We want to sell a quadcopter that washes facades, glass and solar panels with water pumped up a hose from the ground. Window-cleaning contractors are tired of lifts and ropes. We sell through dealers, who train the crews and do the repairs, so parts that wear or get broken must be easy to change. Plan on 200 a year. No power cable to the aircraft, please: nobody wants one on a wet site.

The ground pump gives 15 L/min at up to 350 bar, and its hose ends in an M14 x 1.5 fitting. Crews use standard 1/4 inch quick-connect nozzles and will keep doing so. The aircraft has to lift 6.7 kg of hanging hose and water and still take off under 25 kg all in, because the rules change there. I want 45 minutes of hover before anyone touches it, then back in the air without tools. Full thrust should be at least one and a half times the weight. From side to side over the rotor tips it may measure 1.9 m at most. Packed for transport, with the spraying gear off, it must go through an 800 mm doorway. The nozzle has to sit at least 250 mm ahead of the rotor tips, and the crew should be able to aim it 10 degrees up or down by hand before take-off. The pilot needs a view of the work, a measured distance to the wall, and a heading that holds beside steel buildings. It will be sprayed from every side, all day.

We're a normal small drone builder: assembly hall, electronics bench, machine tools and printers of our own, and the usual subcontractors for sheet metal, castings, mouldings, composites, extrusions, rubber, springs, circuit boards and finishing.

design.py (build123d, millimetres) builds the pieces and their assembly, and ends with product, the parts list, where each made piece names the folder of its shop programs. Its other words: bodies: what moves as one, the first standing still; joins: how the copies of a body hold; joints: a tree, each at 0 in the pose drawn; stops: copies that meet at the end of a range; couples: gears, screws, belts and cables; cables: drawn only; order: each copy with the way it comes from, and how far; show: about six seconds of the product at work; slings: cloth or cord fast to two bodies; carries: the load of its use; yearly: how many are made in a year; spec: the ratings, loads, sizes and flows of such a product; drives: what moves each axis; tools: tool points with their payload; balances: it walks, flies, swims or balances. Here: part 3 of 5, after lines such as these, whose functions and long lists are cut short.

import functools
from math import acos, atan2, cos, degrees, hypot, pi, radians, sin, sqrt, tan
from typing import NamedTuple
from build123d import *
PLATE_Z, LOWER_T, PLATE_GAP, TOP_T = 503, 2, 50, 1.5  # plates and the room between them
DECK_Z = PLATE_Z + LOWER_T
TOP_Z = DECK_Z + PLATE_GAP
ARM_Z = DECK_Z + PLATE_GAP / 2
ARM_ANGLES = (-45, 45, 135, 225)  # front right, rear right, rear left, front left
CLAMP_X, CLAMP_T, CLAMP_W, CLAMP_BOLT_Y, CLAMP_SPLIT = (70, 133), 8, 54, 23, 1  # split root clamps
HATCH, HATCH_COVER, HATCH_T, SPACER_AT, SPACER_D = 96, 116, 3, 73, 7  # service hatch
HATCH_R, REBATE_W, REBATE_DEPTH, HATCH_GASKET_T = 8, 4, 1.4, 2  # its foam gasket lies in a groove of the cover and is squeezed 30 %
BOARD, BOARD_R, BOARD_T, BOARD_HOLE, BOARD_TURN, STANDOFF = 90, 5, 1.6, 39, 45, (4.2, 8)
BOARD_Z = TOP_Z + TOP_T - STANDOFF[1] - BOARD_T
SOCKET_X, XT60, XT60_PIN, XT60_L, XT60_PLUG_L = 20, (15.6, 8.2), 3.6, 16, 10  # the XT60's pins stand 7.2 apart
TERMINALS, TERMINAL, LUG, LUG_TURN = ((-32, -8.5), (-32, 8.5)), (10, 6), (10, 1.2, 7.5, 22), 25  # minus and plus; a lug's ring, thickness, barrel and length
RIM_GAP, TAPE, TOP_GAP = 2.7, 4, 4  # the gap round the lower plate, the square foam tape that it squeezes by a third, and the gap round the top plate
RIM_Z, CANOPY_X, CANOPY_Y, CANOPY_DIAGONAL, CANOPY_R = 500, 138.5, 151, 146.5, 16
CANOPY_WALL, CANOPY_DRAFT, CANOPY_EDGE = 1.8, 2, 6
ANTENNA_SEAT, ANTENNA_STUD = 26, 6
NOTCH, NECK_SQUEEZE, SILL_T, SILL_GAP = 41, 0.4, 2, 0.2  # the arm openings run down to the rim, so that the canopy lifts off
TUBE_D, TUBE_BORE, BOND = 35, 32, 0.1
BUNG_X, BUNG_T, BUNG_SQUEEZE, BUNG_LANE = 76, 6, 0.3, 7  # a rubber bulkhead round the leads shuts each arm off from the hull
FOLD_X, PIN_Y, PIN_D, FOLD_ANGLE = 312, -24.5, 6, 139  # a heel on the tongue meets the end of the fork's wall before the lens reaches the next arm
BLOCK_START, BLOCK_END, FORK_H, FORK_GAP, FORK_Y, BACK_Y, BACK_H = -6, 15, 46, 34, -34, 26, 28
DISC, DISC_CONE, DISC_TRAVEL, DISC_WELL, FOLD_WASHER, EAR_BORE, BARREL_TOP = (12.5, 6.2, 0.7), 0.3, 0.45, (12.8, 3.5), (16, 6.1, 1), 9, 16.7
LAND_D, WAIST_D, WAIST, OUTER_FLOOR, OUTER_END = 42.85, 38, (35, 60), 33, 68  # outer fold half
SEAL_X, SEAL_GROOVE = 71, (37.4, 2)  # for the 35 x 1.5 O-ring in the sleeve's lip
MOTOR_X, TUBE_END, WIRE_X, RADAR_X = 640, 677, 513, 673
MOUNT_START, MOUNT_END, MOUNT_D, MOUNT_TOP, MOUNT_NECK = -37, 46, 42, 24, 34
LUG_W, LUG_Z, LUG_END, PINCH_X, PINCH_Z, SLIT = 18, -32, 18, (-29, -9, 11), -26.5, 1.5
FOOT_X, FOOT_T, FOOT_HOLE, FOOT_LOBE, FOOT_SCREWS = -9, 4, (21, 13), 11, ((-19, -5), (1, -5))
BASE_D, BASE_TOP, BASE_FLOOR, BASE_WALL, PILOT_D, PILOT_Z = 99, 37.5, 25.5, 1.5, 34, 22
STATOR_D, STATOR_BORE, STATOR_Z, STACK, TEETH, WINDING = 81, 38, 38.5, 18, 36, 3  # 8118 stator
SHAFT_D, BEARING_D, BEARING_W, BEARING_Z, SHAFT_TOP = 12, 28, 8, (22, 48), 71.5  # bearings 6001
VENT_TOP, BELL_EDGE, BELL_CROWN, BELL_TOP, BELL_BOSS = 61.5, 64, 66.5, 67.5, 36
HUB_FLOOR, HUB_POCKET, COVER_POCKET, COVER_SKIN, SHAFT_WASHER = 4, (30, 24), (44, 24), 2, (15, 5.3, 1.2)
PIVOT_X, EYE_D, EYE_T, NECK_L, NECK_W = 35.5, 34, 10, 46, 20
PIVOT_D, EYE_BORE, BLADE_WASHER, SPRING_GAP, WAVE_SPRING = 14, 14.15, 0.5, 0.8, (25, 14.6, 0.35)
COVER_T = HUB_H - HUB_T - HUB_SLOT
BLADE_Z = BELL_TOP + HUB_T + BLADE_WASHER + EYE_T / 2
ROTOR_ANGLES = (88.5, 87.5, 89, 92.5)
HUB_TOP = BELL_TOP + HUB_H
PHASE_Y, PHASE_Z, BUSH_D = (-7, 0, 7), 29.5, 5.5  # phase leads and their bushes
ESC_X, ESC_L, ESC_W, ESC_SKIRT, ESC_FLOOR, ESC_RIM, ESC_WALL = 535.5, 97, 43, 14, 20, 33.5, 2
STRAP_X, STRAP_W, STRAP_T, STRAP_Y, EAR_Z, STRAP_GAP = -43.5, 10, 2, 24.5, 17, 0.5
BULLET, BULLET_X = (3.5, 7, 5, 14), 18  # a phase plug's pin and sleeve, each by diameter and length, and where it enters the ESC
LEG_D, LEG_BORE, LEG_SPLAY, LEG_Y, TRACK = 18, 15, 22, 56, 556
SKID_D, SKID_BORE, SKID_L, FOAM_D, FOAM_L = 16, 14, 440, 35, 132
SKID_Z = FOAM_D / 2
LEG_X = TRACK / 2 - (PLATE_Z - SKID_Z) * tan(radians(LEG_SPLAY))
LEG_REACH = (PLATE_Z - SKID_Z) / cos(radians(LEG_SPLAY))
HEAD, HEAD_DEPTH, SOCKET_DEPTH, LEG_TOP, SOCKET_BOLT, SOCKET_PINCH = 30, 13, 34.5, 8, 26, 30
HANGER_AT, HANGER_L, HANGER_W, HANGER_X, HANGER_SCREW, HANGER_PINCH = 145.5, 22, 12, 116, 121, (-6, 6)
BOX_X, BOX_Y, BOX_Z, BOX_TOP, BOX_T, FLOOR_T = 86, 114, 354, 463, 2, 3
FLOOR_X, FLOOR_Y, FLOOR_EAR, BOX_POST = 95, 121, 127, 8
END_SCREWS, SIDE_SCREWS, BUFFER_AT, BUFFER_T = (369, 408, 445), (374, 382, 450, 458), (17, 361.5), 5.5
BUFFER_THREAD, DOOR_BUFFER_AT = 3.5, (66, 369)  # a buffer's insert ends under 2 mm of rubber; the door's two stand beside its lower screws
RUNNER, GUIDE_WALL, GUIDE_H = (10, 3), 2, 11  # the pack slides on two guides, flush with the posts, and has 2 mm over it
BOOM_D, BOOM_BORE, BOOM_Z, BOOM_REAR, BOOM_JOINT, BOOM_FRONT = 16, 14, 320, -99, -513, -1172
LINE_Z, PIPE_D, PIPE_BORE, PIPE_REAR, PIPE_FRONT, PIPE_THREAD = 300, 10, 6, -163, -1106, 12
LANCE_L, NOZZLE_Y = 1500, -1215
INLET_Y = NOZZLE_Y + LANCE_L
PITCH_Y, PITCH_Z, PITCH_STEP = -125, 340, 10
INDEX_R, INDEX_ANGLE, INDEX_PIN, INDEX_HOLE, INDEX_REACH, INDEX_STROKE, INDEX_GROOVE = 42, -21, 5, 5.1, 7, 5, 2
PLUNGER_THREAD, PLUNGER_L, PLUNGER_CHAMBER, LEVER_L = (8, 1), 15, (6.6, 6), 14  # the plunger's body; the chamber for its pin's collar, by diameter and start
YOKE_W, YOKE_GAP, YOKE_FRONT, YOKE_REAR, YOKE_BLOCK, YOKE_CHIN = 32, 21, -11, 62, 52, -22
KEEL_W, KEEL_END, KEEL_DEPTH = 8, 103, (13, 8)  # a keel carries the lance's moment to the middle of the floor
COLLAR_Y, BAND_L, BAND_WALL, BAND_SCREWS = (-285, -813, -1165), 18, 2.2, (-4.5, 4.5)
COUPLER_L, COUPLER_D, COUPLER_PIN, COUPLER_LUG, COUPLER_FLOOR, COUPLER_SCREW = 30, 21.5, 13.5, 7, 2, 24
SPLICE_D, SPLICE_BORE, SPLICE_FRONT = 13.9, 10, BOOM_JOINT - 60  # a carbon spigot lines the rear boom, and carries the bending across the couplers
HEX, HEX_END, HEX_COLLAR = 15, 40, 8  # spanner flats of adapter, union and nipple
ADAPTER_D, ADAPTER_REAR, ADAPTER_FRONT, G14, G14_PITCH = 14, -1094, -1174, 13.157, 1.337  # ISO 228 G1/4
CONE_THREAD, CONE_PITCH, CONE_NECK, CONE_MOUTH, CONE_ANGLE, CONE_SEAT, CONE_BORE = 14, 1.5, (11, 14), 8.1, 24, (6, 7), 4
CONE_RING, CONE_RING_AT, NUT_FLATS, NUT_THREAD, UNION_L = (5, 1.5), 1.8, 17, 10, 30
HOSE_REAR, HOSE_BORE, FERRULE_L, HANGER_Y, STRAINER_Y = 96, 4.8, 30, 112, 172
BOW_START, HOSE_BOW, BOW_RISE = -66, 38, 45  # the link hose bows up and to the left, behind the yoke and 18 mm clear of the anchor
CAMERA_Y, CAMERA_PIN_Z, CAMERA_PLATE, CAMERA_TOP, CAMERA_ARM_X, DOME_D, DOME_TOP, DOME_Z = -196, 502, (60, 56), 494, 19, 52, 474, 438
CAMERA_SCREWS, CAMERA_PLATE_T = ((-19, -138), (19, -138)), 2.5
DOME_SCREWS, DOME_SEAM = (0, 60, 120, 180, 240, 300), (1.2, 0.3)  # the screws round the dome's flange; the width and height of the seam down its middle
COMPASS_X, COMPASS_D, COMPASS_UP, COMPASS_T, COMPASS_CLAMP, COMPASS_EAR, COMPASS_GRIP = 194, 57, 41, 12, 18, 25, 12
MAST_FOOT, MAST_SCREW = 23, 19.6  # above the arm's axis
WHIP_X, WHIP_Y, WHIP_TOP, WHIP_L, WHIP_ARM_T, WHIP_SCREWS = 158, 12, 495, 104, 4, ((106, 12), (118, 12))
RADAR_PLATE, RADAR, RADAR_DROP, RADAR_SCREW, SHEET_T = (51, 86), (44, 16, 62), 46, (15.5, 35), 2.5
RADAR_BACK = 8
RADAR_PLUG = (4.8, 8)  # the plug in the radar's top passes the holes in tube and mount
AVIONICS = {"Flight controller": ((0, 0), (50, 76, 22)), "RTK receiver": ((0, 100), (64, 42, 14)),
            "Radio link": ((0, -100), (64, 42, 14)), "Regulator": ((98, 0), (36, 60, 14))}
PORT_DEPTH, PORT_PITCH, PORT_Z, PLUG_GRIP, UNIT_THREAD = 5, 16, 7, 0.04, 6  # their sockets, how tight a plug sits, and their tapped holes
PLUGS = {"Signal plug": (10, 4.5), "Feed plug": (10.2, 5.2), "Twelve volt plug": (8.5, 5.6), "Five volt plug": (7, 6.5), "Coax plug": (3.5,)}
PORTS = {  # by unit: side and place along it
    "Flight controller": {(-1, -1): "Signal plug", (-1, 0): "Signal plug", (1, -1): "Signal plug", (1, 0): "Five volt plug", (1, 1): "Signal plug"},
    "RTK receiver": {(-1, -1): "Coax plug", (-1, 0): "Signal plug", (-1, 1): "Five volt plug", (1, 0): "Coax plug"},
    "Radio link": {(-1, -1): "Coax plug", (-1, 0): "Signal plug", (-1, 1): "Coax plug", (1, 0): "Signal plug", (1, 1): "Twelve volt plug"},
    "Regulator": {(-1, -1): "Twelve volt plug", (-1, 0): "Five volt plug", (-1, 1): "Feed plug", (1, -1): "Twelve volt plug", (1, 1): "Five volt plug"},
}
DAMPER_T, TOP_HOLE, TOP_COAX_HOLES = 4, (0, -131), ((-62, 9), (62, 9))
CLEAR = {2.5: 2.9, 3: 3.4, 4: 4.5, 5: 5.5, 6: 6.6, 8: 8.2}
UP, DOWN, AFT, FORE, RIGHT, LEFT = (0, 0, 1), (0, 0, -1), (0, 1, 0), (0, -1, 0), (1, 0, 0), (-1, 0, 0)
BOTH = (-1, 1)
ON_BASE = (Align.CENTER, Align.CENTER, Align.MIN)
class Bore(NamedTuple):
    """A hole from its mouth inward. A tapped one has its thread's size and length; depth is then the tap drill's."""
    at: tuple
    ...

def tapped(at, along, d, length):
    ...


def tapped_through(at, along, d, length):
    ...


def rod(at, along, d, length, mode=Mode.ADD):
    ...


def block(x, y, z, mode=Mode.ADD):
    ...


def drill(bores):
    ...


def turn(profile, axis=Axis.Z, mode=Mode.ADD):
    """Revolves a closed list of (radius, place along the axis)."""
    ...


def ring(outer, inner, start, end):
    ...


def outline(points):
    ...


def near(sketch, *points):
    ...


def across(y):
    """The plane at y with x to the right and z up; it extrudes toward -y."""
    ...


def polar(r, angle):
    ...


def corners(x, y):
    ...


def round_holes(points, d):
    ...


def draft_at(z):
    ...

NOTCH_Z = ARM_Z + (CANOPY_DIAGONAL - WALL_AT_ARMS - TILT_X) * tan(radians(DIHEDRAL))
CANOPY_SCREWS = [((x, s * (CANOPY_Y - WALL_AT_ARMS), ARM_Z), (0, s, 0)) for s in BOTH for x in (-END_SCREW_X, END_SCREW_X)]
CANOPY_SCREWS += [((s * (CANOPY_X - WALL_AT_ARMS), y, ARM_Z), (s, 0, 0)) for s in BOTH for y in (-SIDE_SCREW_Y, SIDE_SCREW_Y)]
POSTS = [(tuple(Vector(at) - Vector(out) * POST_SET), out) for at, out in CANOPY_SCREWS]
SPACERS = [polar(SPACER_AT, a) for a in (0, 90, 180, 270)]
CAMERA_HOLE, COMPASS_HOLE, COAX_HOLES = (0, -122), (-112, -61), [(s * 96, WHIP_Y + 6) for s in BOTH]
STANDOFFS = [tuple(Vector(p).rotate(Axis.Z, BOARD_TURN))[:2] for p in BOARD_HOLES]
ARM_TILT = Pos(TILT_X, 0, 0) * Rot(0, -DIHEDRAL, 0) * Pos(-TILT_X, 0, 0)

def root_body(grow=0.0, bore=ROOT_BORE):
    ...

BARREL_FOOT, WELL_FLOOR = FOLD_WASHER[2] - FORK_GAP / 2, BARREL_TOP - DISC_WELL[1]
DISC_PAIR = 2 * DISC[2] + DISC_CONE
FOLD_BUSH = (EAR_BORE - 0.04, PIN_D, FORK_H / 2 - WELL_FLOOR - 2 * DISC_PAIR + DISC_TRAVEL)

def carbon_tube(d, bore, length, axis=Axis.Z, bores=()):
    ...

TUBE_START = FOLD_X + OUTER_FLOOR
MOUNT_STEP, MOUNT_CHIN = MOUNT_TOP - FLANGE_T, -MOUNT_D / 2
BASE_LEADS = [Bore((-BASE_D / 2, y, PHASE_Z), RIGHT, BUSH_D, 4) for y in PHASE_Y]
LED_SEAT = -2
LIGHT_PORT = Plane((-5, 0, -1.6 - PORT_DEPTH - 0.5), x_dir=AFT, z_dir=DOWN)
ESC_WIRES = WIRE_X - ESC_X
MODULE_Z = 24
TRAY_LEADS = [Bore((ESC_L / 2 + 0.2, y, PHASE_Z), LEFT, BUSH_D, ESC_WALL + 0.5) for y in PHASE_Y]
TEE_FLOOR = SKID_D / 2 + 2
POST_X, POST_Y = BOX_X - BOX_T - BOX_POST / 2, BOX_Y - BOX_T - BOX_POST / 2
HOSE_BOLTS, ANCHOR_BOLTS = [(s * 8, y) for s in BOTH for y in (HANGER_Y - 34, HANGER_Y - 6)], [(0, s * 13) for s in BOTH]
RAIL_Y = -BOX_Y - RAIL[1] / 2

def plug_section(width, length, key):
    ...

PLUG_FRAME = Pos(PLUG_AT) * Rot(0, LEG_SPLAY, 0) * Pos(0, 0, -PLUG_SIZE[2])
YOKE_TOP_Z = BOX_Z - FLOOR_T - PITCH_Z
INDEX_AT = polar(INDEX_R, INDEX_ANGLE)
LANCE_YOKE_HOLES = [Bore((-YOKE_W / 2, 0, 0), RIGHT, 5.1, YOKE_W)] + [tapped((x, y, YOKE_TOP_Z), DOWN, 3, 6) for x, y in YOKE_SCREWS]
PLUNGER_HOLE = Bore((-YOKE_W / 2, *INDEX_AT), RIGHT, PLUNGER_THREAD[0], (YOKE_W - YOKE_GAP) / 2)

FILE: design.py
def make_lance_yoke():
    """Fork under the box with the pivot at its origin, a keel behind it, and the index plunger's thread in its left cheek."""
    deep, shallow = (YOKE_TOP_Z - depth for depth in KEEL_DEPTH)
    with BuildPart() as yoke:
        with BuildSketch(Plane.YZ) as side:
            chin = [(YOKE_FRONT, -10), (28, YOKE_CHIN), (47, YOKE_CHIN)]
            outline([(YOKE_FRONT, YOKE_TOP_Z), *chin, (YOKE_REAR, deep), (KEEL_END, shallow), (KEEL_END, YOKE_TOP_Z)])
            fillet(near(side, *chin), 5)
            fillet(near(side, (YOKE_REAR, deep)), 6.5)
        extrude(amount=YOKE_W / 2, both=True)
        with BuildSketch(Plane.XY.offset(YOKE_TOP_Z)):
            with Locations((0, YOKE_BLOCK - 40), *((s * (KEEL_W + YOKE_GAP) / 2, YOKE_REAR + 40) for s in BOTH)):
                RectangleRounded(YOKE_GAP, 80, 5.5)
        extrude(amount=-40, mode=Mode.SUBTRACT)
        drill([*LANCE_YOKE_HOLES, PLUNGER_HOLE])
    return yoke.part


BOOM_DROP, BOOM_SOCKET_W, BOOM_SOCKET_END, TAIL_START, TAIL_T = BOOM_Z - PITCH_Z, 20, (-12, 47), 28, 8
INDEX_ANGLES = [INDEX_ANGLE + k * PITCH_STEP for k in (-1, 0, 1)]  # nose down, level and nose up
BOOM_SOCKET_HOLES = [Bore((-BOOM_SOCKET_W / 2, 0, 0), RIGHT, 5.1, BOOM_SOCKET_W)] + [Bore((-BOOM_SOCKET_W / 2, *polar(INDEX_R, a)), RIGHT, INDEX_HOLE, TAIL_T) for a in INDEX_ANGLES]


def index_arc(first, last):
    return Edge.make_three_point_arc(*(polar(INDEX_R, a) for a in (first, (first + last) / 2, last)))


def make_boom_socket():
    """Its tail is the index plate. Its rear roof lies on the box's floor when the lance points down, and the groove's end on the pin when it points up."""
    (front, rear), r, (low, _, high) = BOOM_SOCKET_END, BOOM_SOCKET_W / 2, INDEX_ANGLES
    roof = lambda y: YOKE_TOP_Z / cos(radians(PITCH_STEP)) - abs(y) * tan(radians(PITCH_STEP))
    with BuildPart() as socket:
        with BuildSketch(Plane.YZ) as side:
            outline([(front, BOOM_DROP), (rear, BOOM_DROP), (rear, roof(rear)), (0, roof(0)), (front, roof(front))])
            fillet(near(side, (0, roof(0))), YOKE_TOP_Z + 9)
        extrude(amount=r, both=True)
        rod((0, front, BOOM_DROP), AFT, BOOM_SOCKET_W, rear - front)
        with BuildSketch(Plane.YZ):
            Circle(2 * rear)
            Circle(rear, mode=Mode.SUBTRACT)
        extrude(amount=r, both=True, mode=Mode.SUBTRACT)
        block((TAIL_T - r, r), (TAIL_START, rear), (2 * BOOM_DROP, YOKE_TOP_Z), Mode.SUBTRACT)
        with BuildSketch(Plane.YZ.offset(-r)):
            SlotArc(index_arc(low, high), INDEX_HOLE)
        extrude(amount=INDEX_GROOVE, mode=Mode.SUBTRACT)
        turn([(0, front), (BOOM_D / 2 + 0.45, front), (BOOM_D / 2 + 0.05, front + 0.4), (BOOM_D / 2 + 0.05, BOOM_REAR - PITCH_Y), (0, BOOM_REAR - PITCH_Y)], Axis((0, 0, BOOM_DROP), AFT), Mode.SUBTRACT)
        drill(BOOM_SOCKET_HOLES)
    return socket.part


def make_rear_boom():
    return carbon_tube(BOOM_D, BOOM_BORE, BOOM_REAR - BOOM_JOINT - COUPLER_FLOOR, Axis.Y)


def make_front_boom():
    return carbon_tube(BOOM_D, BOOM_BORE, BOOM_JOINT - COUPLER_FLOOR - BOOM_FRONT, Axis.Y)


def make_boom_spigot():
    return carbon_tube(SPLICE_D, SPLICE_BORE, BOOM_REAR - SPLICE_FRONT, Axis.Y)


PINCH_UP, PINCH_W = 13, 8


def pinch_ear(y, screws):
    """A slit ear on top of a ring on the boom, for thread-forming screws that enter from +x."""
    block((-PINCH_W / 2 - 2, PINCH_W / 2), y, (BOOM_D / 2 + 0.5, PINCH_UP + 3.2))
    block((-0.6, 0.6), (y[0] - 4, y[1] + 4), (0, PINCH_UP + 4), Mode.SUBTRACT)
    drill([b for at in screws for b in (Bore((PINCH_W / 2, at, PINCH_UP), LEFT, 2.4, PINCH_W / 2), Bore((0, at, PINCH_UP), LEFT, 1.8, PINCH_W))])

def lance_collar(line_d, lip=0):
    """Figure of eight: it clamps the boom and carries the water line below it. A lip lies against the boom's end."""
    drop = LINE_Z - BOOM_Z
    with BuildPart() as collar:
        with BuildSketch(Plane.XZ):
            Circle(BOOM_D / 2 + BAND_WALL)
            with Locations((0, drop / 2)):
                Rectangle(8, -drop)
            with Locations((0, drop)):
                Circle(line_d / 2 + BAND_WALL)
                Circle(line_d / 2 + 0.05, mode=Mode.SUBTRACT)
            Circle(BOOM_D / 2 + 0.02, mode=Mode.SUBTRACT)
        extrude(amount=BAND_L / 2, both=True)
        if lip:
            turn(ring(BOOM_D + 1, BOOM_BORE - 0.5, -BAND_L / 2, lip - BAND_L / 2), Axis.Y)
        pinch_ear((-BAND_L / 2, BAND_L / 2), BAND_SCREWS)
    return collar.part


def make_line_collar():
    return lance_collar(PIPE_D)


def make_nozzle_collar():
    return lance_collar(ADAPTER_D, BOOM_FRONT - COLLAR_Y[2] + BAND_L / 2)


def make_boom_coupler():
    """Two of these interlock, each with one high and one low lug; y = 0 is the joint."""
    with BuildPart() as coupler:
        rod((0, 0, 0), AFT, COUPLER_D, COUPLER_L)
        for s in BOTH:
            with BuildSketch(Plane.XY):
                with Locations((s * COUPLER_PIN, 0)):
                    Circle(2.7)
                outline([(s * 7, 0), (s * (COUPLER_PIN + 2.7), 0), (s * (COUPLER_PIN + 2.7), 7), (s * 7, 13)])
            extrude(amount=s * COUPLER_LUG)
        rod((0, COUPLER_FLOOR, 0), AFT, BOOM_D + 0.04, COUPLER_L, Mode.SUBTRACT)
        rod((0, 0, 0), AFT, BOOM_BORE + 0.3, COUPLER_FLOOR, Mode.SUBTRACT)
        pinch_ear((COUPLER_L - 12, COUPLER_L), (COUPLER_SCREW,))
        drill([Bore((COUPLER_PIN, 0, COUPLER_LUG), DOWN, 2.4, COUPLER_LUG), Bore((-COUPLER_PIN, 0, 0), DOWN, 1.8, COUPLER_LUG)])
    return coupler.part


def make_water_pipe():
    """Threaded M10 x 1 at both ends. Like the G1/4 threads, these go into solid fittings and are made tight with anaerobic sealant."""
    with BuildPart() as pipe:
        turn(ring(PIPE_D, PIPE_BORE, 0, PIPE_REAR - PIPE_FRONT), Axis.Y)
    return pipe.part


ADAPTER_L, SPIGOT_L, HEX_CORNERS = ADAPTER_REAR - ADAPTER_FRONT, 10, 17.4
ADAPTER_SEAT = BAND_L + 0.1


def from_hexagon(profile):
    with BuildPart() as fitting:
        turn(profile, Axis.Y)
        with BuildSketch(Plane.XZ):
            RegularPolygon(HEX / 2, 6, major_radius=False, rotation=90)
        extrude(amount=max(y for _, y in profile), both=True, mode=Mode.INTERSECT)
    return fitting.part


def adapter_profile():
    """From the G1/4 spigot at the front to the M10 x 1 socket for the pipe. The nozzle collar sits between coupler and hexagon, and hands the jet's push to the boom's end."""
    r, thread, seat = ADAPTER_D / 2, G14 / 2, PIPE_FRONT - ADAPTER_FRONT
    return [(PIPE_BORE / 2, -SPIGOT_L), (thread - 1, -SPIGOT_L), (thread, 1 - SPIGOT_L), (thread, -2), (5.5, -2), (5.5, 0), (r, 0),
            (r, ADAPTER_SEAT), (HEX_CORNERS / 2, ADAPTER_SEAT), (HEX_CORNERS / 2, HEX_END), (r, HEX_END),
            (r, ADAPTER_L - HEX_COLLAR), (HEX_CORNERS / 2, ADAPTER_L - HEX_COLLAR), (HEX_CORNERS / 2, ADAPTER_L - 1.5), (r, ADAPTER_L),
            (PIPE_D / 2, ADAPTER_L), (PIPE_D / 2, seat), (4.5, seat), (4.5, seat - 3), (PIPE_BORE / 2, seat - 3)]


def make_nozzle_adapter():
    return from_hexagon(adapter_profile())


COUPLING_L = 29


def make_quick_coupler():
    """Bought brass 1/4 inch quick coupler with a sliding sleeve; y = 0 is its rear face."""
    with BuildPart() as coupler:
        with BuildSketch(Plane.XZ):
            RegularPolygon(8.5, 6, major_radius=False)
        extrude(amount=11)
        turn([(0, -11), (8, -11), (8, -13), (10.5, -13), (10.5, -16), (9.5, -17), (9.5, -23), (10.5, -24), (10.5, -27), (8, -27), (8, -COUPLING_L), (0, -COUPLING_L)], Axis.Y)
        turn([(0, 0), (G14 / 2, 0), (G14 / 2, -SPIGOT_L - 1), (3, -SPIGOT_L - 1), (3, -14), (5.85, -14), (5.85, -COUPLING_L), (0, -COUPLING_L)], Axis.Y, Mode.SUBTRACT)
        with Locations(*((x, 7 - COUPLING_L, z) for x, z in (polar(6.9, a) for a in range(0, 360, 60)))):  # locking balls
            Sphere(1.6)
    return coupler.part


NOZZLE_L = ADAPTER_FRONT - COUPLING_L - NOZZLE_Y


def make_nozzle_plug():
    """Bought 25 degree nozzle, 1.5 mm orifice, 11.7 mm quick-connect plug; y = 0 is the coupler's mouth."""
    with BuildPart() as plug:
        turn([(2.5, 15), (5.85, 15), (5.85, 9), (4.8, 8), (4.8, 6), (5.85, 5), (5.85, -3), (4, -3), (4, 1 - NOZZLE_L), (0.75, 1 - NOZZLE_L), (0.75, 3 - NOZZLE_L), (2.5, 5 - NOZZLE_L)], Axis.Y)
    return plug.part


def make_nozzle_guard():
    with BuildPart() as guard:
        with BuildSketch(across(4 - NOZZLE_L)):
            RegularPolygon(9, 6, major_radius=False)
            with PolarLocations(10.4, 2):
                Circle(2.2)
        extrude(amount=4)
        turn(ring(16, 0, 4 - NOZZLE_L, -1), Axis.Y)
        turn([(0, 0), (5.85, 0), (5.85, -3), (4, -3), (4, -NOZZLE_L), (0, -NOZZLE_L)], Axis.Y, Mode.SUBTRACT)
    return guard.part


UNION_MOUTH = PIPE_REAR - PIPE_THREAD + UNION_L
HOSE_FRONT, HOSE_END = UNION_MOUTH + FERRULE_L - NUT_THREAD, HOSE_REAR - FERRULE_L + NUT_THREAD


def cone_r(depth):
    return CONE_MOUTH / 2 - depth * tan(radians(CONE_ANGLE / 2))


def cone_end():
    """The profile of a 24 degree cone end from its bore round to its neck; the mouth lies at 0."""
    (seat, depth), r, (relief, neck) = CONE_SEAT, CONE_THREAD / 2, CONE_NECK
    return [(CONE_BORE / 2, depth), (seat / 2, depth), (seat / 2, (CONE_MOUTH - seat) / 2 / tan(radians(CONE_ANGLE / 2))), (CONE_MOUTH / 2, 0),
            (r - 1, 0), (r, 1), (r, relief), (r - 1.15, relief), (r - 1.15, neck)]


def union_profile():
    """The cone end for the hose's nut, and an M10 x 1 socket for the pipe."""
    seat = UNION_L - PIPE_THREAD
    return [*cone_end(), (HEX_CORNERS / 2, CONE_NECK[1]), (HEX_CORNERS / 2, UNION_L), (PIPE_D / 2, UNION_L), (PIPE_D / 2, seat), (4.5, seat), (4.5, seat - 3), (CONE_BORE / 2, seat - 3)]


def make_pipe_union():
    return from_hexagon(union_profile())


def make_hose_ferrule():
    """Crimped end of the bought DN5 hose; it enters at y = 0. The swivel nut, drawn in one with it, pulls the nose and its O-ring into the cone."""
    mouth, groove, shell = NUT_THREAD - FERRULE_L, CONE_RING[0] / 2, PIPE_D / 2 + 1.5
    nose = [(cone_r(0), mouth + 0.5), (cone_r(0), mouth), (cone_r(CONE_RING_AT - 1), mouth - CONE_RING_AT + 1), (groove, mouth - CONE_RING_AT + 1),
            (groove, mouth - CONE_RING_AT - 1), (cone_r(CONE_RING_AT + 1), mouth - CONE_RING_AT - 1), (cone_r(4.5), mouth - 4.5)]
    with BuildPart() as ferrule:
        with BuildSketch(across(-15)):
            RegularPolygon(NUT_FLATS / 2, 6, major_radius=False)
        extrude(amount=FERRULE_L - 15)
        rod((0, mouth + 0.5, 0), FORE, CONE_THREAD, FERRULE_L, Mode.SUBTRACT)
        turn([(0, -12), (PIPE_D / 2, -12), (PIPE_D / 2, 0), (shell, 0), (shell, -14), (shell - 1, -14), (shell - 1, mouth + 0.5), *nose, (0, mouth - 4.5)], Axis.Y)
        rod((0, 0, 0), FORE, CONE_BORE - 1, FERRULE_L, Mode.SUBTRACT)
    return ferrule.part


def make_link_hose():
    """Its bow holds 26 mm of slack, of which the lance takes 7 when it pitches up. Its ends reach 12 mm into the ferrules."""
    span = (HOSE_END - 2 - BOW_START) / 2
    with BuildPart() as hose:
        with BuildLine() as path:
            Line((0, HOSE_FRONT - 12), (0, BOW_START))
            for k, (x, dx) in enumerate(((0, -HOSE_BOW / 2), (-HOSE_BOW / 2, -HOSE_BOW / 2), (-HOSE_BOW, HOSE_BOW / 2), (-HOSE_BOW / 2, HOSE_BOW / 2))):
                start = Vector(x, BOW_START + k * span / 2)
                end = start + Vector(dx, span / 2)
                RadiusArc(start, end, (span**2 + HOSE_BOW**2) / (4 * HOSE_BOW) * (-1, 1, 1, -1)[k])
            Line((0, HOSE_END - 2), (0, HOSE_END + 12))
        with BuildSketch(across(HOSE_FRONT - 12)):
            Circle(PIPE_D / 2)
            Circle(HOSE_BORE / 2, mode=Mode.SUBTRACT)
        sweep(path=path.wire())
    return hose.part


STRAINER_L, NIPPLE_SEAT = 40, 14.06
HANGER_FACES, HANGER_WINDOW, HANGER_FOOT, HANGER_R, ANCHOR_T = (-40, -1, 13), (25, 26, 15), 9, 12, 8
NIPPLE_L, NIPPLE_STEP = STRAINER_Y - STRAINER_L / 2 + SPIGOT_L - HOSE_REAR, 22


def nipple_profile():
    """The cone end for the hose's nut, a seat for the hanger, and G1/4 for the strainer."""
    thread, end, shoulder = G14 / 2, NIPPLE_L - SPIGOT_L, HANGER_Y + HANGER_FACES[2] - HOSE_REAR
    return [*cone_end(), (CONE_THREAD / 2, CONE_NECK[1]), (CONE_THREAD / 2, shoulder), (HEX_CORNERS / 2, shoulder), (HEX_CORNERS / 2, end), (5.5, end), (5.5, end + 2),
            (thread, end + 2), (thread, NIPPLE_L - 1), (thread - 1, NIPPLE_L), (PIPE_BORE / 2, NIPPLE_L), (PIPE_BORE / 2, NIPPLE_STEP),
            (CONE_BORE / 2, NIPPLE_STEP - (PIPE_BORE - CONE_BORE) / 2 * tan(radians(20)))]


def make_inlet_nipple():
    return from_hexagon(nipple_profile())


def make_strainer():
    """Bought brass tee strainer with its bowl downward."""
    with BuildPart() as strainer:
        with BuildSketch(Plane.XZ):
            RegularPolygon(9.5, 6, major_radius=False)
        extrude(amount=STRAINER_L / 2, both=True)
        turn([(0, 0), (9, 0), (9, -16), (6.5, -18), (6.5, -22), (9, -24), (9, -40), (7, -42), (0, -42)])
        rod((0, 0, 0), DOWN, 9, 37, Mode.SUBTRACT)
        rod((0, -STRAINER_L / 2, 0), AFT, 7, STRAINER_L, Mode.SUBTRACT)
        for s in BOTH:
            rod((0, s * STRAINER_L / 2, 0), (0, -s, 0), G14, SPIGOT_L + 0.5, Mode.SUBTRACT)
    return strainer.part


SWIVEL_L = INLET_Y - STRAINER_Y - STRAINER_L / 2


def make_inlet_swivel():
    """Bought in-line swivel: G1/4 male to the M14 x 1.5 port for the ground hose."""
    with BuildPart() as swivel:
        turn([(3.5, -SPIGOT_L), (G14 / 2, -SPIGOT_L), (G14 / 2, 0), (8, 0), (8, 30), (10.5, 32), (10.5, 62), (7, 64), (7, SWIVEL_L - 16), (11, SWIVEL_L - 14), (11, SWIVEL_L), (7, SWIVEL_L), (7, SWIVEL_L - 11), (3.5, SWIVEL_L - 11)], Axis.Y)
    return swivel.part


HANG = BOX_Z - FLOOR_T - LINE_Z
INLET_HANGER_HOLES = [tapped_through((x, y - HANGER_Y, HANG), DOWN, 3, HANGER_FOOT) for x, y in HOSE_BOLTS] + [tapped_through((0, 6, -HANGER_R), UP, 4, 6)]


def make_inlet_hanger():
    """Its long foot has two rows of screws, so that it bears the hose if that hangs on the inlet."""
    front, step, rear = HANGER_FACES
    with BuildPart() as hanger:
        with BuildSketch(Plane.YZ) as side:
            outline([(front, HANG), (front, HANG - HANGER_FOOT), (step, HANG - HANGER_FOOT), (step, 0), (rear, 0), (rear, HANG)])
            fillet(near(side, (step, HANG - HANGER_FOOT)), 2.6)
        extrude(amount=HANGER_R, both=True)
        rod((0, step, 0), AFT, 2 * HANGER_R, rear - step)
        with BuildSketch(across(rear)):
            Circle(NIPPLE_SEAT / 2)
            with Locations((0, HANGER_WINDOW[0])):
                SlotOverall(*HANGER_WINDOW[1:], rotation=90)
        extrude(amount=rear - step, mode=Mode.SUBTRACT)
        drill(INLET_HANGER_HOLES)
    return hanger.part


ANCHOR_HOLES = [tapped((0, y, 0), DOWN, 3, 7) for _, y in ANCHOR_BOLTS]


def make_hose_anchor():
    """The eye under the centre of mass that takes the ground hose's strain relief."""
    with BuildPart() as anchor:
        with BuildSketch(Plane.YZ) as side:
            outline([(-18, 0), (-18, -11), (-7, -24), (7, -24), (18, -11), (18, 0)])
            fillet(side.vertices().filter_by(lambda v: v.Y < -1), 6)
            round_holes([(0, -13)], 11)
        extrude(amount=ANCHOR_T / 2, both=True)
        drill(ANCHOR_HOLES)
    return anchor.part


PLUNGER_NOSE, PLUNGER_COLLAR = (YOKE_W - YOKE_GAP) / 2, 1.5


def make_index_plunger():
    """The body of a bought index plunger. z = 0 is its nose, flush with the inside of the yoke's cheek."""
    chamber, start = PLUNGER_CHAMBER
    with BuildPart() as body:
        turn([(0, 0), (PLUNGER_THREAD[0] / 2, 0), (PLUNGER_THREAD[0] / 2, PLUNGER_NOSE), (4.5, PLUNGER_NOSE), (4.5, PLUNGER_L), (0, PLUNGER_L)])
        with BuildSketch(Plane.XY.offset(PLUNGER_NOSE)):
            RegularPolygon(5, 6, major_radius=False)
        extrude(amount=4)
        rod((0, 0, 0), UP, INDEX_PIN + 0.06, PLUNGER_L, Mode.SUBTRACT)
        rod((0, 0, start), UP, chamber, PLUNGER_COLLAR + INDEX_STROKE, Mode.SUBTRACT)
    return body.part


def make_index_lever():
    """The plunger's pin with its collar and lever. A finger draws it straight out against its spring, 25 mm under the box's floor."""
    r, (chamber, start) = INDEX_PIN / 2, PLUNGER_CHAMBER
    with BuildPart() as lever:
        turn([(0, -INDEX_REACH), (r - 0.4, -INDEX_REACH), (r, 0.4 - INDEX_REACH), (r, start), (chamber / 2 - 0.1, start), (chamber / 2 - 0.1, start + PLUNGER_COLLAR), (r, start + PLUNGER_COLLAR),
              (r, PLUNGER_L + 0.5), (0, PLUNGER_L + 0.5)])
        with BuildSketch(Plane.XY.offset(PLUNGER_L + 0.5)):
            Circle(4.5)
            SlotCenterPoint((LEVER_L / 2 - 1.5, 0), (0, 0), 6)
        extrude(amount=5)
    return lever.part


# ---------------------------------------------------------------- Sensors and antennas
def make_camera_bracket():
    """Two arms reach from under the lower plate, below the canopy's rim, to the camera's hinge bolt."""
    rear = CAMERA_SCREWS[0][1]
    with BuildPart() as bracket:
        for s in BOTH:
            with BuildSketch(Plane.YZ.offset(s * CAMERA_ARM_X)):
                outline([(rear + 5, PLATE_Z), (rear + 5, 493), (-158, 493), (-168, 498.2), (CAMERA_Y, 498.2), (CAMERA_Y, 506.5), (-163, 506.5), (-154, RIM_Z - 0.7), (rear - 5, RIM_Z - 0.7), (rear - 5, PLATE_Z)])
                with Locations((CAMERA_Y, CAMERA_PIN_Z)):
                    Circle(4.5)
                    Circle(CLEAR[4] / 2, mode=Mode.SUBTRACT)
            extrude(amount=2.5, both=True)
        block((-CAMERA_ARM_X - 4, CAMERA_ARM_X + 4), (rear - 5, rear + 5), (493, PLATE_Z))
        block((-CAMERA_ARM_X, CAMERA_ARM_X), (-158, rear - 5), (493, RIM_Z - 0.7))
        drill([Bore((x, y, PLATE_Z), DOWN, 2.4, 9) for x, y in CAMERA_SCREWS])
    return bracket.part


CAMERA_BOLTS = corners(20, 19)


def make_camera_plate():
    with BuildPart() as plate:
        with BuildSketch():
            RectangleRounded(*CAMERA_PLATE, 7)
            round_holes(CAMERA_BOLTS, CLEAR[2.5])
        extrude(amount=CAMERA_PLATE_T)
        for s in BOTH:
            with BuildSketch(Plane.YZ.offset(s * (CAMERA_ARM_X + 4))):
                outline([(-8, 0), (8, 0), (4, CAMERA_PIN_Z - CAMERA_TOP), (-4, CAMERA_PIN_Z - CAMERA_TOP)])
                with Locations((0, CAMERA_PIN_Z - CAMERA_TOP)):
                    Circle(4.2)
                    Circle(CLEAR[4] / 2, mode=Mode.SUBTRACT)
            extrude(amount=1.5, both=True)
    return plate.part


CAMERA_SPACER = (8, 2 * CAMERA_ARM_X - 5)
CAMERA_SPACER_HOLES = [tapped((0, 0, z), way, 4, 10) for z, way in ((0, UP), (CAMERA_SPACER[1], DOWN))]


def make_camera_spacer():
    with BuildPart() as spacer:
        Cylinder(CAMERA_SPACER[0] / 2, CAMERA_SPACER[1], align=ON_BASE)
        drill(CAMERA_SPACER_HOLES)
    return spacer.part


def make_camera_body():
    """Bought dome camera; z = 0 is its top."""
    low = DOME_TOP - CAMERA_TOP
    with BuildPart() as body:
        with Locations(*CAMERA_BOLTS):
            Cylinder(4, 7, align=(Align.CENTER, Align.CENTER, Align.MAX))
        with BuildSketch(Plane.XY.offset(-7)):
            RectangleRounded(54, 50, 8)
        extrude(amount=low + 10)
        turn([(0, low + 3), (DOME_D / 2 + 2, low + 3), (DOME_D / 2 + 2, low), (0, low)])
        for angle in DOME_SCREWS:
            rod((*polar(DOME_D / 2 + 3, angle), low), UP, 5, 4)
            rod((*polar(DOME_D / 2 + 3, angle), low), DOWN, 3.6, 1.4)
        drill([Bore((x, y, 0), DOWN, 2.5, 6) for x, y in CAMERA_BOLTS])
    return body.part


def make_camera_dome():
    with BuildPart() as dome:
        for wall, mode in ((0, Mode.ADD), (1.5, Mode.SUBTRACT)):
            with BuildSketch(Plane.XZ) as half:
                Rectangle(DOME_D / 2 - wall, DOME_TOP - DOME_Z - wall, align=(Align.MIN, Align.MAX))
                fillet(near(half, (DOME_D, -DOME_D)), 21 - wall)
            revolve(axis=Axis.Z, mode=mode)
        with BuildSketch(Plane.YZ) as seam:
            for grow, mode in ((DOME_SEAM[1], Mode.ADD), (-1, Mode.SUBTRACT)):
                RectangleRounded(DOME_D + 2 * grow, 2 * (DOME_TOP - DOME_Z + grow), 21 + grow, mode=mode)
            split(bisect_by=Plane.XZ)
        extrude(seam.sketch, DOME_SEAM[0] / 2, both=True)
    return dome.part


def make_camera_head():
    with BuildPart() as head:
        Cylinder(14, 8, align=(Align.CENTER, Align.CENTER, Align.MAX))
        with Locations((0, 0, -10)):
            Sphere(14.2)
        block((-20, 20), (-20, 20), (0, 10), Mode.SUBTRACT)
        rod((0, 0, -14), FORE, 9, 17)
    return head.part


def compass_clamp(side):
    """Half of the clamp on the front left root tube; side 1 is the upper one, on which the mast stands."""
    x = (COMPASS_X - COMPASS_CLAMP / 2, COMPASS_X + COMPASS_CLAMP / 2)
    with BuildPart() as clamp:
        with BuildSketch(Plane.YZ.offset(x[0])):
            RectangleRounded(TUBE_D + 6, TUBE_D + 7, 10)
            RectangleRounded(2 * COMPASS_EAR + 8, COMPASS_GRIP, 2)
        extrude(amount=COMPASS_CLAMP)
        split(bisect_by=Plane((0, 0, side * 0.5), z_dir=(0, 0, side)), keep=Keep.TOP)
        add(root_body(-0.02, 0), mode=Mode.SUBTRACT)  # drawn tight on the tube
        if side > 0:
            rod((COMPASS_X, 0, 20), UP, 16, MAST_FOOT - 20)
            drill([Bore((COMPASS_X, 0, 0), UP, 6.4, MAST_SCREW), Bore((COMPASS_X, 0, 0), UP, CLEAR[3], MAST_FOOT)])
        drill([Bore((COMPASS_X, s * COMPASS_EAR, COMPASS_GRIP / 2), DOWN, CLEAR[3], COMPASS_GRIP) for s in BOTH])
    return clamp.part


def make_compass_saddle():
    return compass_clamp(1)


MAST_H, MAST_HOLE = COMPASS_UP - MAST_FOOT, tapped((0, 0, 0), UP, 3, 6)


def mast_profile():
    return [(0, 0), (5.5, 0), (5.5, 1), (2.8, 12.5), (2.8, 15), (12, MAST_H - 2), (12, MAST_H), (0, MAST_H)]


def make_compass_mast():
    with BuildPart() as mast:
        turn(mast_profile())
        drill([MAST_HOLE])
    return mast.part


def make_compass_cap():
    return compass_clamp(-1)


def make_compass_case():
    with BuildPart() as case:
        turn([(0, 0), (COMPASS_D / 2 - 3, 0), (COMPASS_D / 2, 2.5), (COMPASS_D / 2, COMPASS_T), (COMPASS_D / 2 - 3, COMPASS_T), (COMPASS_D / 2 - 3, 9), (0, 9)])
    return case.part


def make_compass_top():
    with BuildPart() as top:
        Cylinder(COMPASS_D / 2 - 3, 5.5, align=ON_BASE)
        fillet(top.edges().sort_by(Axis.Z)[-1], 2)
    return top.part


def make_rtk_antenna():
    with BuildPart() as antenna:
        turn([(0, -8), (ANTENNA_STUD / 2, -8), (ANTENNA_STUD / 2, 0), (11.5, 0), (11.5, 9), (10.3, 10), (10, 42), (9, 43), (0, 43)])
    return antenna.part


def make_whip():
    with BuildPart() as whip:
        turn([(0, 8), (ANTENNA_STUD / 2, 8), (ANTENNA_STUD / 2, 0), (5, 0), (5, -22), (3.6, -64), (2.7, -65), (2.5, 2 - WHIP_L), (1.5, -WHIP_L), (0, -WHIP_L)])
    return whip.part


WHIP_HOLES = [tapped_through((x, 0, WHIP_ARM_T), DOWN, 3, WHIP_ARM_T) for x, _ in WHIP_SCREWS] + [Bore((WHIP_X, 0, WHIP_ARM_T), DOWN, 6.3, WHIP_ARM_T)]
WHIP_SPACER = (7, 3.2, PLATE_Z - WHIP_TOP - WHIP_ARM_T)


def make_whip_bracket():
    """Passes under the canopy's rim; x runs outboard from the aircraft's centre."""
    inner = WHIP_SCREWS[0][0]
    with BuildPart() as bracket:
        with BuildSketch():
            with Locations(((inner + WHIP_X) / 2, 0)):
                SlotCenterToCenter(WHIP_X - inner, 12)
        extrude(amount=WHIP_ARM_T)
        drill(WHIP_HOLES)
    return bracket.part


RADAR_FOOT = [tuple(Vector(MOTOR_X + FOOT_X + s * FOOT_HOLE[0] - RADAR_X, FOOT_HOLE[1]).rotate(Axis.Z, -45))[:2] for s in BOTH]
RADAR_BOLTS = [(x, z - RADAR_DROP) for x, z in corners(*RADAR_SCREW)]
RADAR_BEND = SHEET_T


def radar_leg():
    """The bracket's level leg, from the end of the bend back to the pod's foot."""
    w, start = RADAR_PLATE[0] / 2, RADAR_BACK + SHEET_T + RADAR_BEND
    far, close = (Vector(p) for p in RADAR_FOOT)
    with BuildSketch() as leg:
        outline([(-w, start), (w, start), (w, start + 6), (far.X + 2, far.Y + 8), (far.X - 8, far.Y + 2), (close.X - 10, close.Y - 3), (-w, start + 2)])
        fillet(near(leg, (w, start + 6), (far.X + 2, far.Y + 8), (far.X - 8, far.Y + 2), (close.X - 10, close.Y - 3)), 4)
        round_holes(RADAR_FOOT, CLEAR[3])
    return leg.sketch


def radar_face():
    """The bracket's upright leg, below the bend."""
    (w, h), top = RADAR_PLATE, -SHEET_T - RADAR_BEND
    with BuildSketch() as face:
        outline([(-w / 2, top), (-w / 2, -h), (w / 2, -h), (w / 2, top)])
        with Locations((0, -h)):
            Rectangle(21, 16, mode=Mode.SUBTRACT)
        fillet(face.vertices().filter_by(lambda v: v.Y < -h + 9), 3)
        with Locations((0, -15.5)):
            RectangleRounded(18, 14, 2, mode=Mode.SUBTRACT)
        round_holes(RADAR_BOLTS, CLEAR[2.5])
    return face.sketch


def make_radar_bracket():
    y, z = RADAR_BACK + SHEET_T + RADAR_BEND, -SHEET_T - RADAR_BEND
    with BuildPart() as bracket:
        extrude(radar_leg(), SHEET_T, dir=DOWN)
        extrude(across(RADAR_BACK) * radar_face(), SHEET_T, dir=AFT)
        with BuildSketch(Plane.YZ):
            with Locations((y, z)):
                Circle(RADAR_BEND + SHEET_T)
                Circle(RADAR_BEND, mode=Mode.SUBTRACT)
                Rectangle(10, 10, align=(Align.MAX, Align.MIN), mode=Mode.INTERSECT)
        extrude(amount=RADAR_PLATE[0] / 2, both=True)
    return bracket.part


RADAR_TOP = RADAR[2] / 2 - RADAR_DROP - 2


def make_radar_plug():
    with BuildPart() as plug:
        turn(ring(RADAR_PLUG[0] + PLUG_GRIP, 0, -RADAR_PLUG[1], 1))
    return plug.part


def make_radar():
    """Bought millimetre-wave radar; it looks toward -y."""
    w, t, h = RADAR
    with BuildPart() as radar:
        with BuildSketch(across(RADAR_BACK)):
            with Locations((0, -RADAR_DROP - 1)):
                RectangleRounded(w, h - 2, 4)
        extrude(amount=t)
        chamfer(radar.edges().group_by(Axis.Y)[0], 1.5)
        with BuildSketch(across(RADAR_BACK)):
            with Locations(*((s * RADAR_SCREW[0], -RADAR_DROP) for s in BOTH)):
                SlotCenterToCenter(2 * RADAR_SCREW[1], 9, rotation=90)
        extrude(amount=4)
        drill([Bore((x, RADAR_BACK, z), FORE, 2.5, 4) for x, z in RADAR_BOLTS] + [Bore((0, 0, RADAR_TOP), DOWN, *RADAR_PLUG)])
    return radar.part


def port(name, side, k):
    """The mouth of a unit's socket, with z pointing out of it and y upward."""
    _, (w, l, _) = AVIONICS[name]
    out = Vector(side, 0) if w < l else Vector(0, side)
    along = Vector(0, k * PORT_PITCH) if w < l else Vector(k * PORT_PITCH, 0)
    return Plane(out * (min(w, l) / 2) + along + Vector(0, 0, PORT_Z), x_dir=Vector(UP).cross(out), z_dir=out)


def port_section(kind, grow=0.0):
    """Two chamfered corners key a plug; a coaxial one is round."""
    size = [v + grow for v in PLUGS[kind]]
    if len(size) > 1:
        return plug_section(*size, 1.2)
    with BuildSketch() as section:
        Circle(size[0] / 2)
    return section.sketch


def unit_plug(kind):
    """A bought plug: nose, flange, and the recess in which its lead ends."""
    with BuildPart() as plug:
        extrude(port_section(kind, PLUG_GRIP), PORT_DEPTH, dir=DOWN)
        extrude(port_section(kind, 1), 1.5, dir=UP)
        rod((0, 0, -2), UP, min(3.6, min(PLUGS[kind]) - 1.3), 4, Mode.SUBTRACT)
    return plug.part


def avionics_box(name):
    """A bought unit with sockets on its long sides."""
    _, (w, l, h) = AVIONICS[name]
    with BuildPart() as unit:
        with BuildSketch():
            RectangleRounded(w, l, 4)
        extrude(amount=h)
        chamfer(unit.edges().group_by(Axis.Z)[-1], 1.5)
        for place, kind in PORTS[name].items():
            extrude(port(name, *place) * port_section(kind), -PORT_DEPTH, mode=Mode.SUBTRACT)
        if name != "Flight controller":
            drill([Bore((s * (w / 2 - 5), s * (l / 2 - 5), 0), UP, 3, UNIT_THREAD) for s in BOTH])
    return unit.part


def make_esc_socket():
    """XT60 socket standing on the board, its mouth toward +z. The chamfered end is minus."""
    with BuildPart() as socket:
        extrude(plug_section(*XT60[::-1], 2.5), XT60_L, dir=UP)
        for s in BOTH:
            rod((0, s * XT60_PIN, XT60_L), DOWN, 3.5, 8, Mode.SUBTRACT)
    return socket.part


def make_esc_plug():
    with BuildPart() as plug:
        extrude(plug_section(*XT60[::-1], 2.5), XT60_PLUG_L, dir=UP)
        for s in BOTH:
            rod((0, s * XT60_PIN, 0), DOWN, 3.5 + PLUG_GRIP, 7.5)
    return plug.part


# ---------------------------------------------------------------- Standard parts
HEADS = {"ISO4762": {2.5: (4.5, 2.5), 3: (5.5, 3), 4: (7, 4), 5: (8.5, 5), 8: (13, 8)}, "ISO7380": {2.5: (4.7, 1.4), 3: (5.7, 1.65), 4: (7.6, 2.2), 5: (9.5, 2.75)},
         "TAPPING": {2.2: (4.2, 1.8), 2.9: (5.5, 2.4)}}
NUTS = {"ISO10511": {3: (5.5, 4), 5: (8, 6.2)}, "ISO4035": {6: (10, 3)}}


def hex_socket(z, flats, depth):
    with BuildSketch(Plane.XY.offset(z)) as key:
        RegularPolygon(flats / 2, 6, major_radius=False)
    extrude(key.sketch, -depth, mode=Mode.SUBTRACT)


@functools.cache
def standard(name):
    """A screw or nut by its catalogue name."""
    kind, size = name.split()
    d, *length = (float(v) for v in size.lstrip("M").split("x"))
    with BuildPart() as part:
        if kind in NUTS:
            with BuildSketch():
                RegularPolygon(NUTS[kind][d][0] / 2, 6, major_radius=False)
                Circle(d / 2, mode=Mode.SUBTRACT)
            extrude(amount=NUTS[kind][d][1])
        elif kind == "ISO4026":
            turn([(0, -length[0]), (0.38 * d, -length[0]), (d / 2, 0.12 * d - length[0]), (d / 2, 0), (0, 0)])
            hex_socket(0, d / 2, 2)
        else:
            (head, h), tip = HEADS[kind][d], 0.8 * d * (kind == "TAPPING")
            crown = [(head / 2, 0.9 * h), (0.45 * head, h)] if kind == "ISO4762" else [(head / 2, 0.2 * h), (0.42 * head, 0.6 * h), (0.25 * head, h)]
            turn([(0, -length[0]), (d / 2 - (0.4 * d if tip else 0.1 * d), -length[0]), (d / 2, (tip or 0.1 * d) - length[0]), (d / 2, 0), (head / 2, 0), *crown, (0, h)])
            hex_socket(h, (0.78 if kind == "ISO4762" else 0.6) * d, 0.55 * h)
    return part.part


def make_fold_pin():
    """Bought low-head shoulder screw, 6 x 40 with an M5 tip."""
    shoulder = (FORK_H + FORK_GAP) / 2
    with BuildPart() as pin:
        turn([(0, -FORK_H), (2.5, -FORK_H), (2.5, -shoulder), (PIN_D / 2 - 0.02, -shoulder), (PIN_D / 2 - 0.02, 0), (4.2, 0), (4.2, 2.6), (3.8, 3), (0, 3)])
        hex_socket(3, 3, 2)
    return pin.part


def o_ring(bore, cord):
    with BuildPart() as seal:
        Torus((bore + cord) / 2, cord / 2)
    return seal.part


def cable_bush(bore, hole=BUSH_D, length=3.5):
    with BuildPart() as bush:
        r, flange = hole / 2, 0.6 * hole
        turn([(bore / 2, -length), (r - 0.2, -length), (r + 0.1, 0.7 - length), (r + 0.1, 0), (flange, 0), (flange, 1.2), (bore / 2, 1.2)])
    return bush.part


def make_battery_buffer():
    with BuildPart() as buffer:
        turn([(1.5, 0), (4, 0), (4, BUFFER_T), (0, BUFFER_T), (0, BUFFER_THREAD), (1.5, BUFFER_THREAD)])
    return buffer.part


def make_wave_spring():
    """Bought single-turn spring of three waves."""
    outer, inner, strip = WAVE_SPRING
    height = SPRING_GAP + 0.1
    wave = lambda r: Edge.make_spline([(*polar(r, a), (height - strip) / 2 * (1 - cos(radians(3 * a)))) for a in range(0, 360, 15)], periodic=True)
    with BuildPart() as spring:
        extrude(Face.make_surface_from_curves(wave(outer / 2), wave(inner / 2)), strip, dir=UP)
    return spring.part


def make_thumb_screw():
    with BuildPart() as screw:
        turn([(0, -8), (1.5, -8), (1.5, 0), (3, 0), (3, 5), (6, 5), (6, 7.5), (0, 7.5)])
    return screw.part


# ---------------------------------------------------------------- Where the copies stand
def seat(at, out):
    """The place of a screw or nut whose head or body stands out toward out."""
    return Plane(at, z_dir=out).location


def each(frames, *places):
    return [frame * place for frame in frames for place in places]


def heads(points, z, out):
    return [seat((*p[:2], z), out) for p in points]


FLIP = Rot(0, 0, 180)
ROOTS = [Rot(0, 0, a) * Pos(0, 0, ARM_Z) for a in ARM_ANGLES]
ARMS = each(ROOTS, ARM_TILT)
FOLDS, ESCS, PODS = (each(ARMS, Pos(x, 0, 0)) for x in (FOLD_X, ESC_X, MOTOR_X))
HUBS = [pod * Rot(0, 0, angle) for pod, angle in zip(PODS, ROTOR_ANGLES)]
PIVOTS = [each([hub], *(half * Pos(PIVOT_X, 0, BLADE_Z) for half in (Pos(), FLIP))) for hub in HUBS]
EYES = sum(PIVOTS, [])
SPIN = (-1, 1, -1, 1)  # seen from above, 1 is anticlockwise
LEGS = [side * Pos(LEG_X, y, PLATE_Z) * Rot(0, -LEG_SPLAY, 0) for side in (Pos(), FLIP) for y in (-LEG_Y, LEG_Y)]
HANGERS, TEES = each(LEGS, Pos(0, 0, -HANGER_AT)), each(LEGS, Pos(0, 0, -LEG_REACH))
CROSS_BOLTS = [tuple((leg * Pos(0, 0, -t)).position) for leg in LEGS for t in (SOCKET_BOLT, HANGER_AT)]
SOCKETS = [Rot(0, 0, a) * Pos(SOCKET_X, 0, BOARD_Z) * Rot(0, 180, 0) for a in ARM_ANGLES]
TERMINAL_FEET = [Pos(*p, BOARD_Z - TERMINAL[1]) for p in TERMINALS]

LUGS = each(TERMINAL_FEET, Rot(0, 0, LUG_TURN))
PITCH, CAMERA = Pos(0, PITCH_Y, PITCH_Z), Pos(0, CAMERA_Y, CAMERA_TOP)
PLUNGER = PITCH * Plane((-YOKE_GAP / 2, *INDEX_AT), x_dir=(0, -0.6, 1), z_dir=LEFT).location
COUPLERS = each([Pos(0, BOOM_JOINT, BOOM_Z)], Pos(), FLIP)
RADAR_AT = ARMS[0] * Pos(RADAR_X, 0, LUG_Z - FOOT_T) * Rot(0, 0, 45)
LENSES = each(PODS, Pos(MOUNT_END, 0, 0) * Rot(0, 90, 0))
WALLS = each(ROOTS, Pos(CANOPY_DIAGONAL - draft_at(NOTCH_Z), 0, NOTCH_Z - ARM_Z) * Rot(0, -CANOPY_DRAFT, 0))
MAST = ARMS[3] * Pos(COMPASS_X, 0, 0)
WHIPS = [(s * WHIP_X, WHIP_Y) for s in BOTH]
UPRIGHT = Rot(90, 0, 0)
BUFFERS = [(s * x, end, z) for end, (x, z) in zip(BOTH, (BUFFER_AT, DOOR_BUFFER_AT)) for s in BOTH]
BUNGS, PINS = each(ARMS, Plane.YZ.offset(BUNG_X).location), each(FOLDS, Pos(0, PIN_Y, 0))
DISCS = [Pos(0, 0, WELL_FLOOR + k * DISC[2]) for k in (0, 1)] + [Pos(0, 0, WELL_FLOOR + 2 * DISC_PAIR - k * DISC[2]) * Rot(180, 0, 0) for k in (1, 0)]
UNITS = {name: Pos(*at, TOP_Z + TOP_T + DAMPER_T * (name == "Flight controller")) for name, (at, _) in AVIONICS.items()}
PLUGGED = {kind: [(name, place) for name, ports in PORTS.items() for place in ports if ports[place] == kind] for kind in PLUGS}
on_line = lambda y: Pos(0, y, LINE_Z)
FERRULES = [on_line(HOSE_FRONT), on_line(HOSE_END) * FLIP]

PLACES = {
    "Lower plate": [Pos(0, 0, PLATE_Z)],
    "Top plate": [Pos(0, 0, TOP_Z)],
    "Hatch cover": [Pos(0, 0, PLATE_Z - HATCH_T) * Rot(0, 0, 45)],
    "Hatch gasket": [Pos(0, 0, PLATE_Z - REBATE_DEPTH) * Rot(0, 0, 45)],
    "Lead grommet": heads([CAMERA_HOLE, COMPASS_HOLE], PLATE_Z, DOWN),
    "Lead bush": [ARMS[0] * seat((RADAR_X, 0, MOUNT_CHIN), DOWN)],
    "Coax bush": heads(COAX_HOLES, PLATE_Z, DOWN) + heads(TOP_COAX_HOLES, TOP_Z + TOP_T, UP),
    "Rim gasket": [Pos(0, 0, DECK_Z - TAPE)],
    **{name: each(ROOTS, Pos(x, 0, -PLATE_GAP / 2)) for name, x in zip(("Lower clamp", "Outer lower clamp"), CLAMP_X)},
    **{name: each(ROOTS, Pos(x, 0, PLATE_GAP / 2) * Rot(180, 0, 0)) for name, x in zip(("Upper clamp", "Outer upper clamp"), CLAMP_X)},
    "Canopy post": [Plane(at, x_dir=out, z_dir=UP).location for at, out in POSTS],
    "Spacer": [Pos(*p, DECK_Z) for p in SPACERS],
    "Canopy": [Pos()],
    "Canopy seal": [seat(at, out) for at, out in CANOPY_SCREWS],
    "Arm collar": each(WALLS, Plane((0, 0, 0), x_dir=UP, z_dir=RIGHT).location),
    "Sill": each(WALLS, Plane((SILL_T - CANOPY_WALL, 0, RIM_Z - NOTCH_Z), x_dir=FORE, z_dir=LEFT).location),
    "Distribution board": [Pos(0, 0, BOARD_Z) * Rot(0, 0, BOARD_TURN)],
    "Board standoff": heads(STANDOFFS, TOP_Z + TOP_T, DOWN),
    "Battery terminal": TERMINAL_FEET,
    "Battery lug": LUGS,
    "ESC socket": SOCKETS,
    "ESC plug": each(SOCKETS, Pos(0, 0, XT60_L)),
    "Damper pad": [Pos(0, 0, TOP_Z + TOP_T)],
    **{name: [place] for name, place in UNITS.items()},
    **{kind: [UNITS[name] * port(name, *place).location for name, place in ports] for kind, ports in PLUGGED.items()},
    "Root tube": ARMS,
    "Radar arm bung": BUNGS[:1],
    "Arm bung": BUNGS[1:],
    "Fold root": FOLDS,
    "Fold outer": FOLDS,
    "Lock sleeve": FOLDS,
    "Fold pin": each(PINS, Pos(0, 0, FORK_H / 2)),
    "Fold bush": each(PINS, Pos(0, 0, FORK_H / 2 - FOLD_BUSH[2])),
    "Fold spring": each(PINS, *DISCS),
    "Fold washer": each(PINS, Pos(0, 0, -FORK_GAP / 2)),
    "Sleeve seal": each(FOLDS, Pos(SEAL_X, 0, 0) * Rot(0, 90, 0)),
    "Thrust ring": each(FOLDS, Pos(OUTER_END, 0, 0) * Rot(0, 90, 0)),
    "Fairlead": FOLDS,
    "Harness anchor": FOLDS,
    "Arm tube": each(ARMS, Pos(TUBE_START, 0, 0)),
    "Motor mount": PODS,
    "Pod foot": each(PODS, Pos(FOOT_X, 0, LUG_Z - FOOT_T)),
    "Motor base": PODS,
    "Stator": each(PODS, Pos(0, 0, STATOR_Z)),
    "Phase bush": each(PODS, *(seat(lead.at, LEFT) for lead in BASE_LEADS)),
    "Bearing outer": each(PODS, *(Pos(0, 0, z) for z in BEARING_Z)),
    "Bearing inner": each(PODS, *(Pos(0, 0, z) for z in BEARING_Z)),
    "Shaft spacer": each(PODS, Pos(0, 0, BEARING_Z[0] + BEARING_W)),
    "Motor shaft": HUBS,
    "Bell cap": HUBS,
    "Rotor yoke": HUBS,
    "Magnet ring": each(HUBS, Pos(0, 0, STATOR_Z)),
    "Shaft washer": each(HUBS, Pos(0, 0, PILOT_Z - SHAFT_WASHER[2]), Pos(0, 0, SHAFT_TOP)),
    "Blade hub": each(HUBS, Pos(0, 0, BELL_TOP)),
    "Hub cover": each(HUBS, Pos(0, 0, HUB_TOP - COVER_T)),
    "Blade CW": PIVOTS[0] + PIVOTS[2],
    "Blade CCW": PIVOTS[1] + PIVOTS[3],
    "Pivot bush": each(EYES, Pos(0, 0, -EYE_T / 2 - BLADE_WASHER)),
    "Blade washer": each(EYES, Pos(0, 0, -EYE_T / 2 - BLADE_WASHER), Pos(0, 0, EYE_T / 2)),
    "Wave spring": each(EYES, Pos(0, 0, EYE_T / 2 + BLADE_WASHER)),
    "Tip lens": LENSES,
    "Tip light": each(LENSES, Pos(0, 0, LED_SEAT)),
    "Light plug": each(LENSES, Pos(0, 0, LED_SEAT) * LIGHT_PORT.location),
    "ESC tray": ESCS,
    "ESC lid": ESCS,
    "ESC": ESCS,
    "Lid gasket": each(ESCS, Pos(0, 0, ESC_RIM)),
    "Tray bush": each(ESCS, *(seat(lead.at, RIGHT) for lead in TRAY_LEADS)),
    "Phase plug": each(ESCS, *(seat((BULLET_X, y, PHASE_Z), RIGHT) for y in PHASE_Y)),
    "Arm plug": each(ESCS, Pos(ESC_WIRES, 0, MODULE_Z)),
    "Wire grommet": each(ESCS, Pos(ESC_WIRES, 0, ESC_FLOOR + ESC_WALL)),
    "ESC strap": each(ESCS, Pos(STRAP_X, 0, 0)),
    "Leg socket": LEGS,
    "Leg tube": each(TEES, Pos(0, 0, TEE_FLOOR)),
    "Box hanger": HANGERS,
    "Skid tee": TEES,
    "Skid tube": [Pos(s * TRACK / 2, -SKID_L / 2, SKID_Z) for s in (1, -1)],
    "Skid foam": [Pos(s * TRACK / 2, y, SKID_Z) for s in (1, -1) for y in (-SKID_L / 2, SKID_L / 2 - FOAM_L)],
    "Box floor": [Pos(0, 0, BOX_Z - FLOOR_T)],
    "Box front": [Pos(0, BOX_T - BOX_Y, BOX_Z) * UPRIGHT],
    "Box door": [Pos(0, BOX_Y, BOX_Z) * UPRIGHT],
    "Box side": [side * Pos(BOX_X - BOX_T, 0, BOX_Z) * Rot(0, 0, 90) * UPRIGHT for side in (Pos(), FLIP)],
    "Box lid": [Pos(0, 0, BOX_TOP - BOX_T)],
    "Box post": [Pos(x, y, BOX_Z) for x, y in corners(POST_X, POST_Y)],
    "Box rail": [Pos(0, RAIL_Y, BOX_Z)],
    "Battery buffer": [seat((x, end * (BOX_Y - BOX_T), z), (0, -end, 0)) for x, end, z in BUFFERS],
    "Battery guide": [side * Pos(POST_X - BOX_POST / 2, 0, BOX_Z) for side in (Pos(), FLIP)],
    "Battery": [Pos(0, 0, BOX_Z + RUNNER[1])],
    "Socket holder": [Pos()],
    "Battery socket": [PLUG_FRAME],
    "Battery plug": [PLUG_FRAME],
    "Lance yoke": [PITCH],
    "Boom socket": [PITCH],
    "Pitch washer": [PITCH * seat((s * BOOM_SOCKET_W / 2, 0, 0), (s, 0, 0)) for s in BOTH],
    "Index plunger": [PLUNGER],
    "Index lever": [PLUNGER],
    "Rear boom": [Pos(0, BOOM_JOINT + COUPLER_FLOOR, BOOM_Z)],
    "Front boom": [Pos(0, BOOM_FRONT, BOOM_Z)],
    "Boom spigot": [Pos(0, SPLICE_FRONT, BOOM_Z)],
    "Boom coupler": COUPLERS,
    "Line collar": [Pos(0, y, BOOM_Z) for y in COLLAR_Y[:2]],
    "Nozzle collar": [Pos(0, COLLAR_Y[2], BOOM_Z)],
    "Water pipe": [on_line(PIPE_FRONT)],
    "Nozzle adapter": [on_line(ADAPTER_FRONT)],
    "Quick coupler": [on_line(ADAPTER_FRONT)],
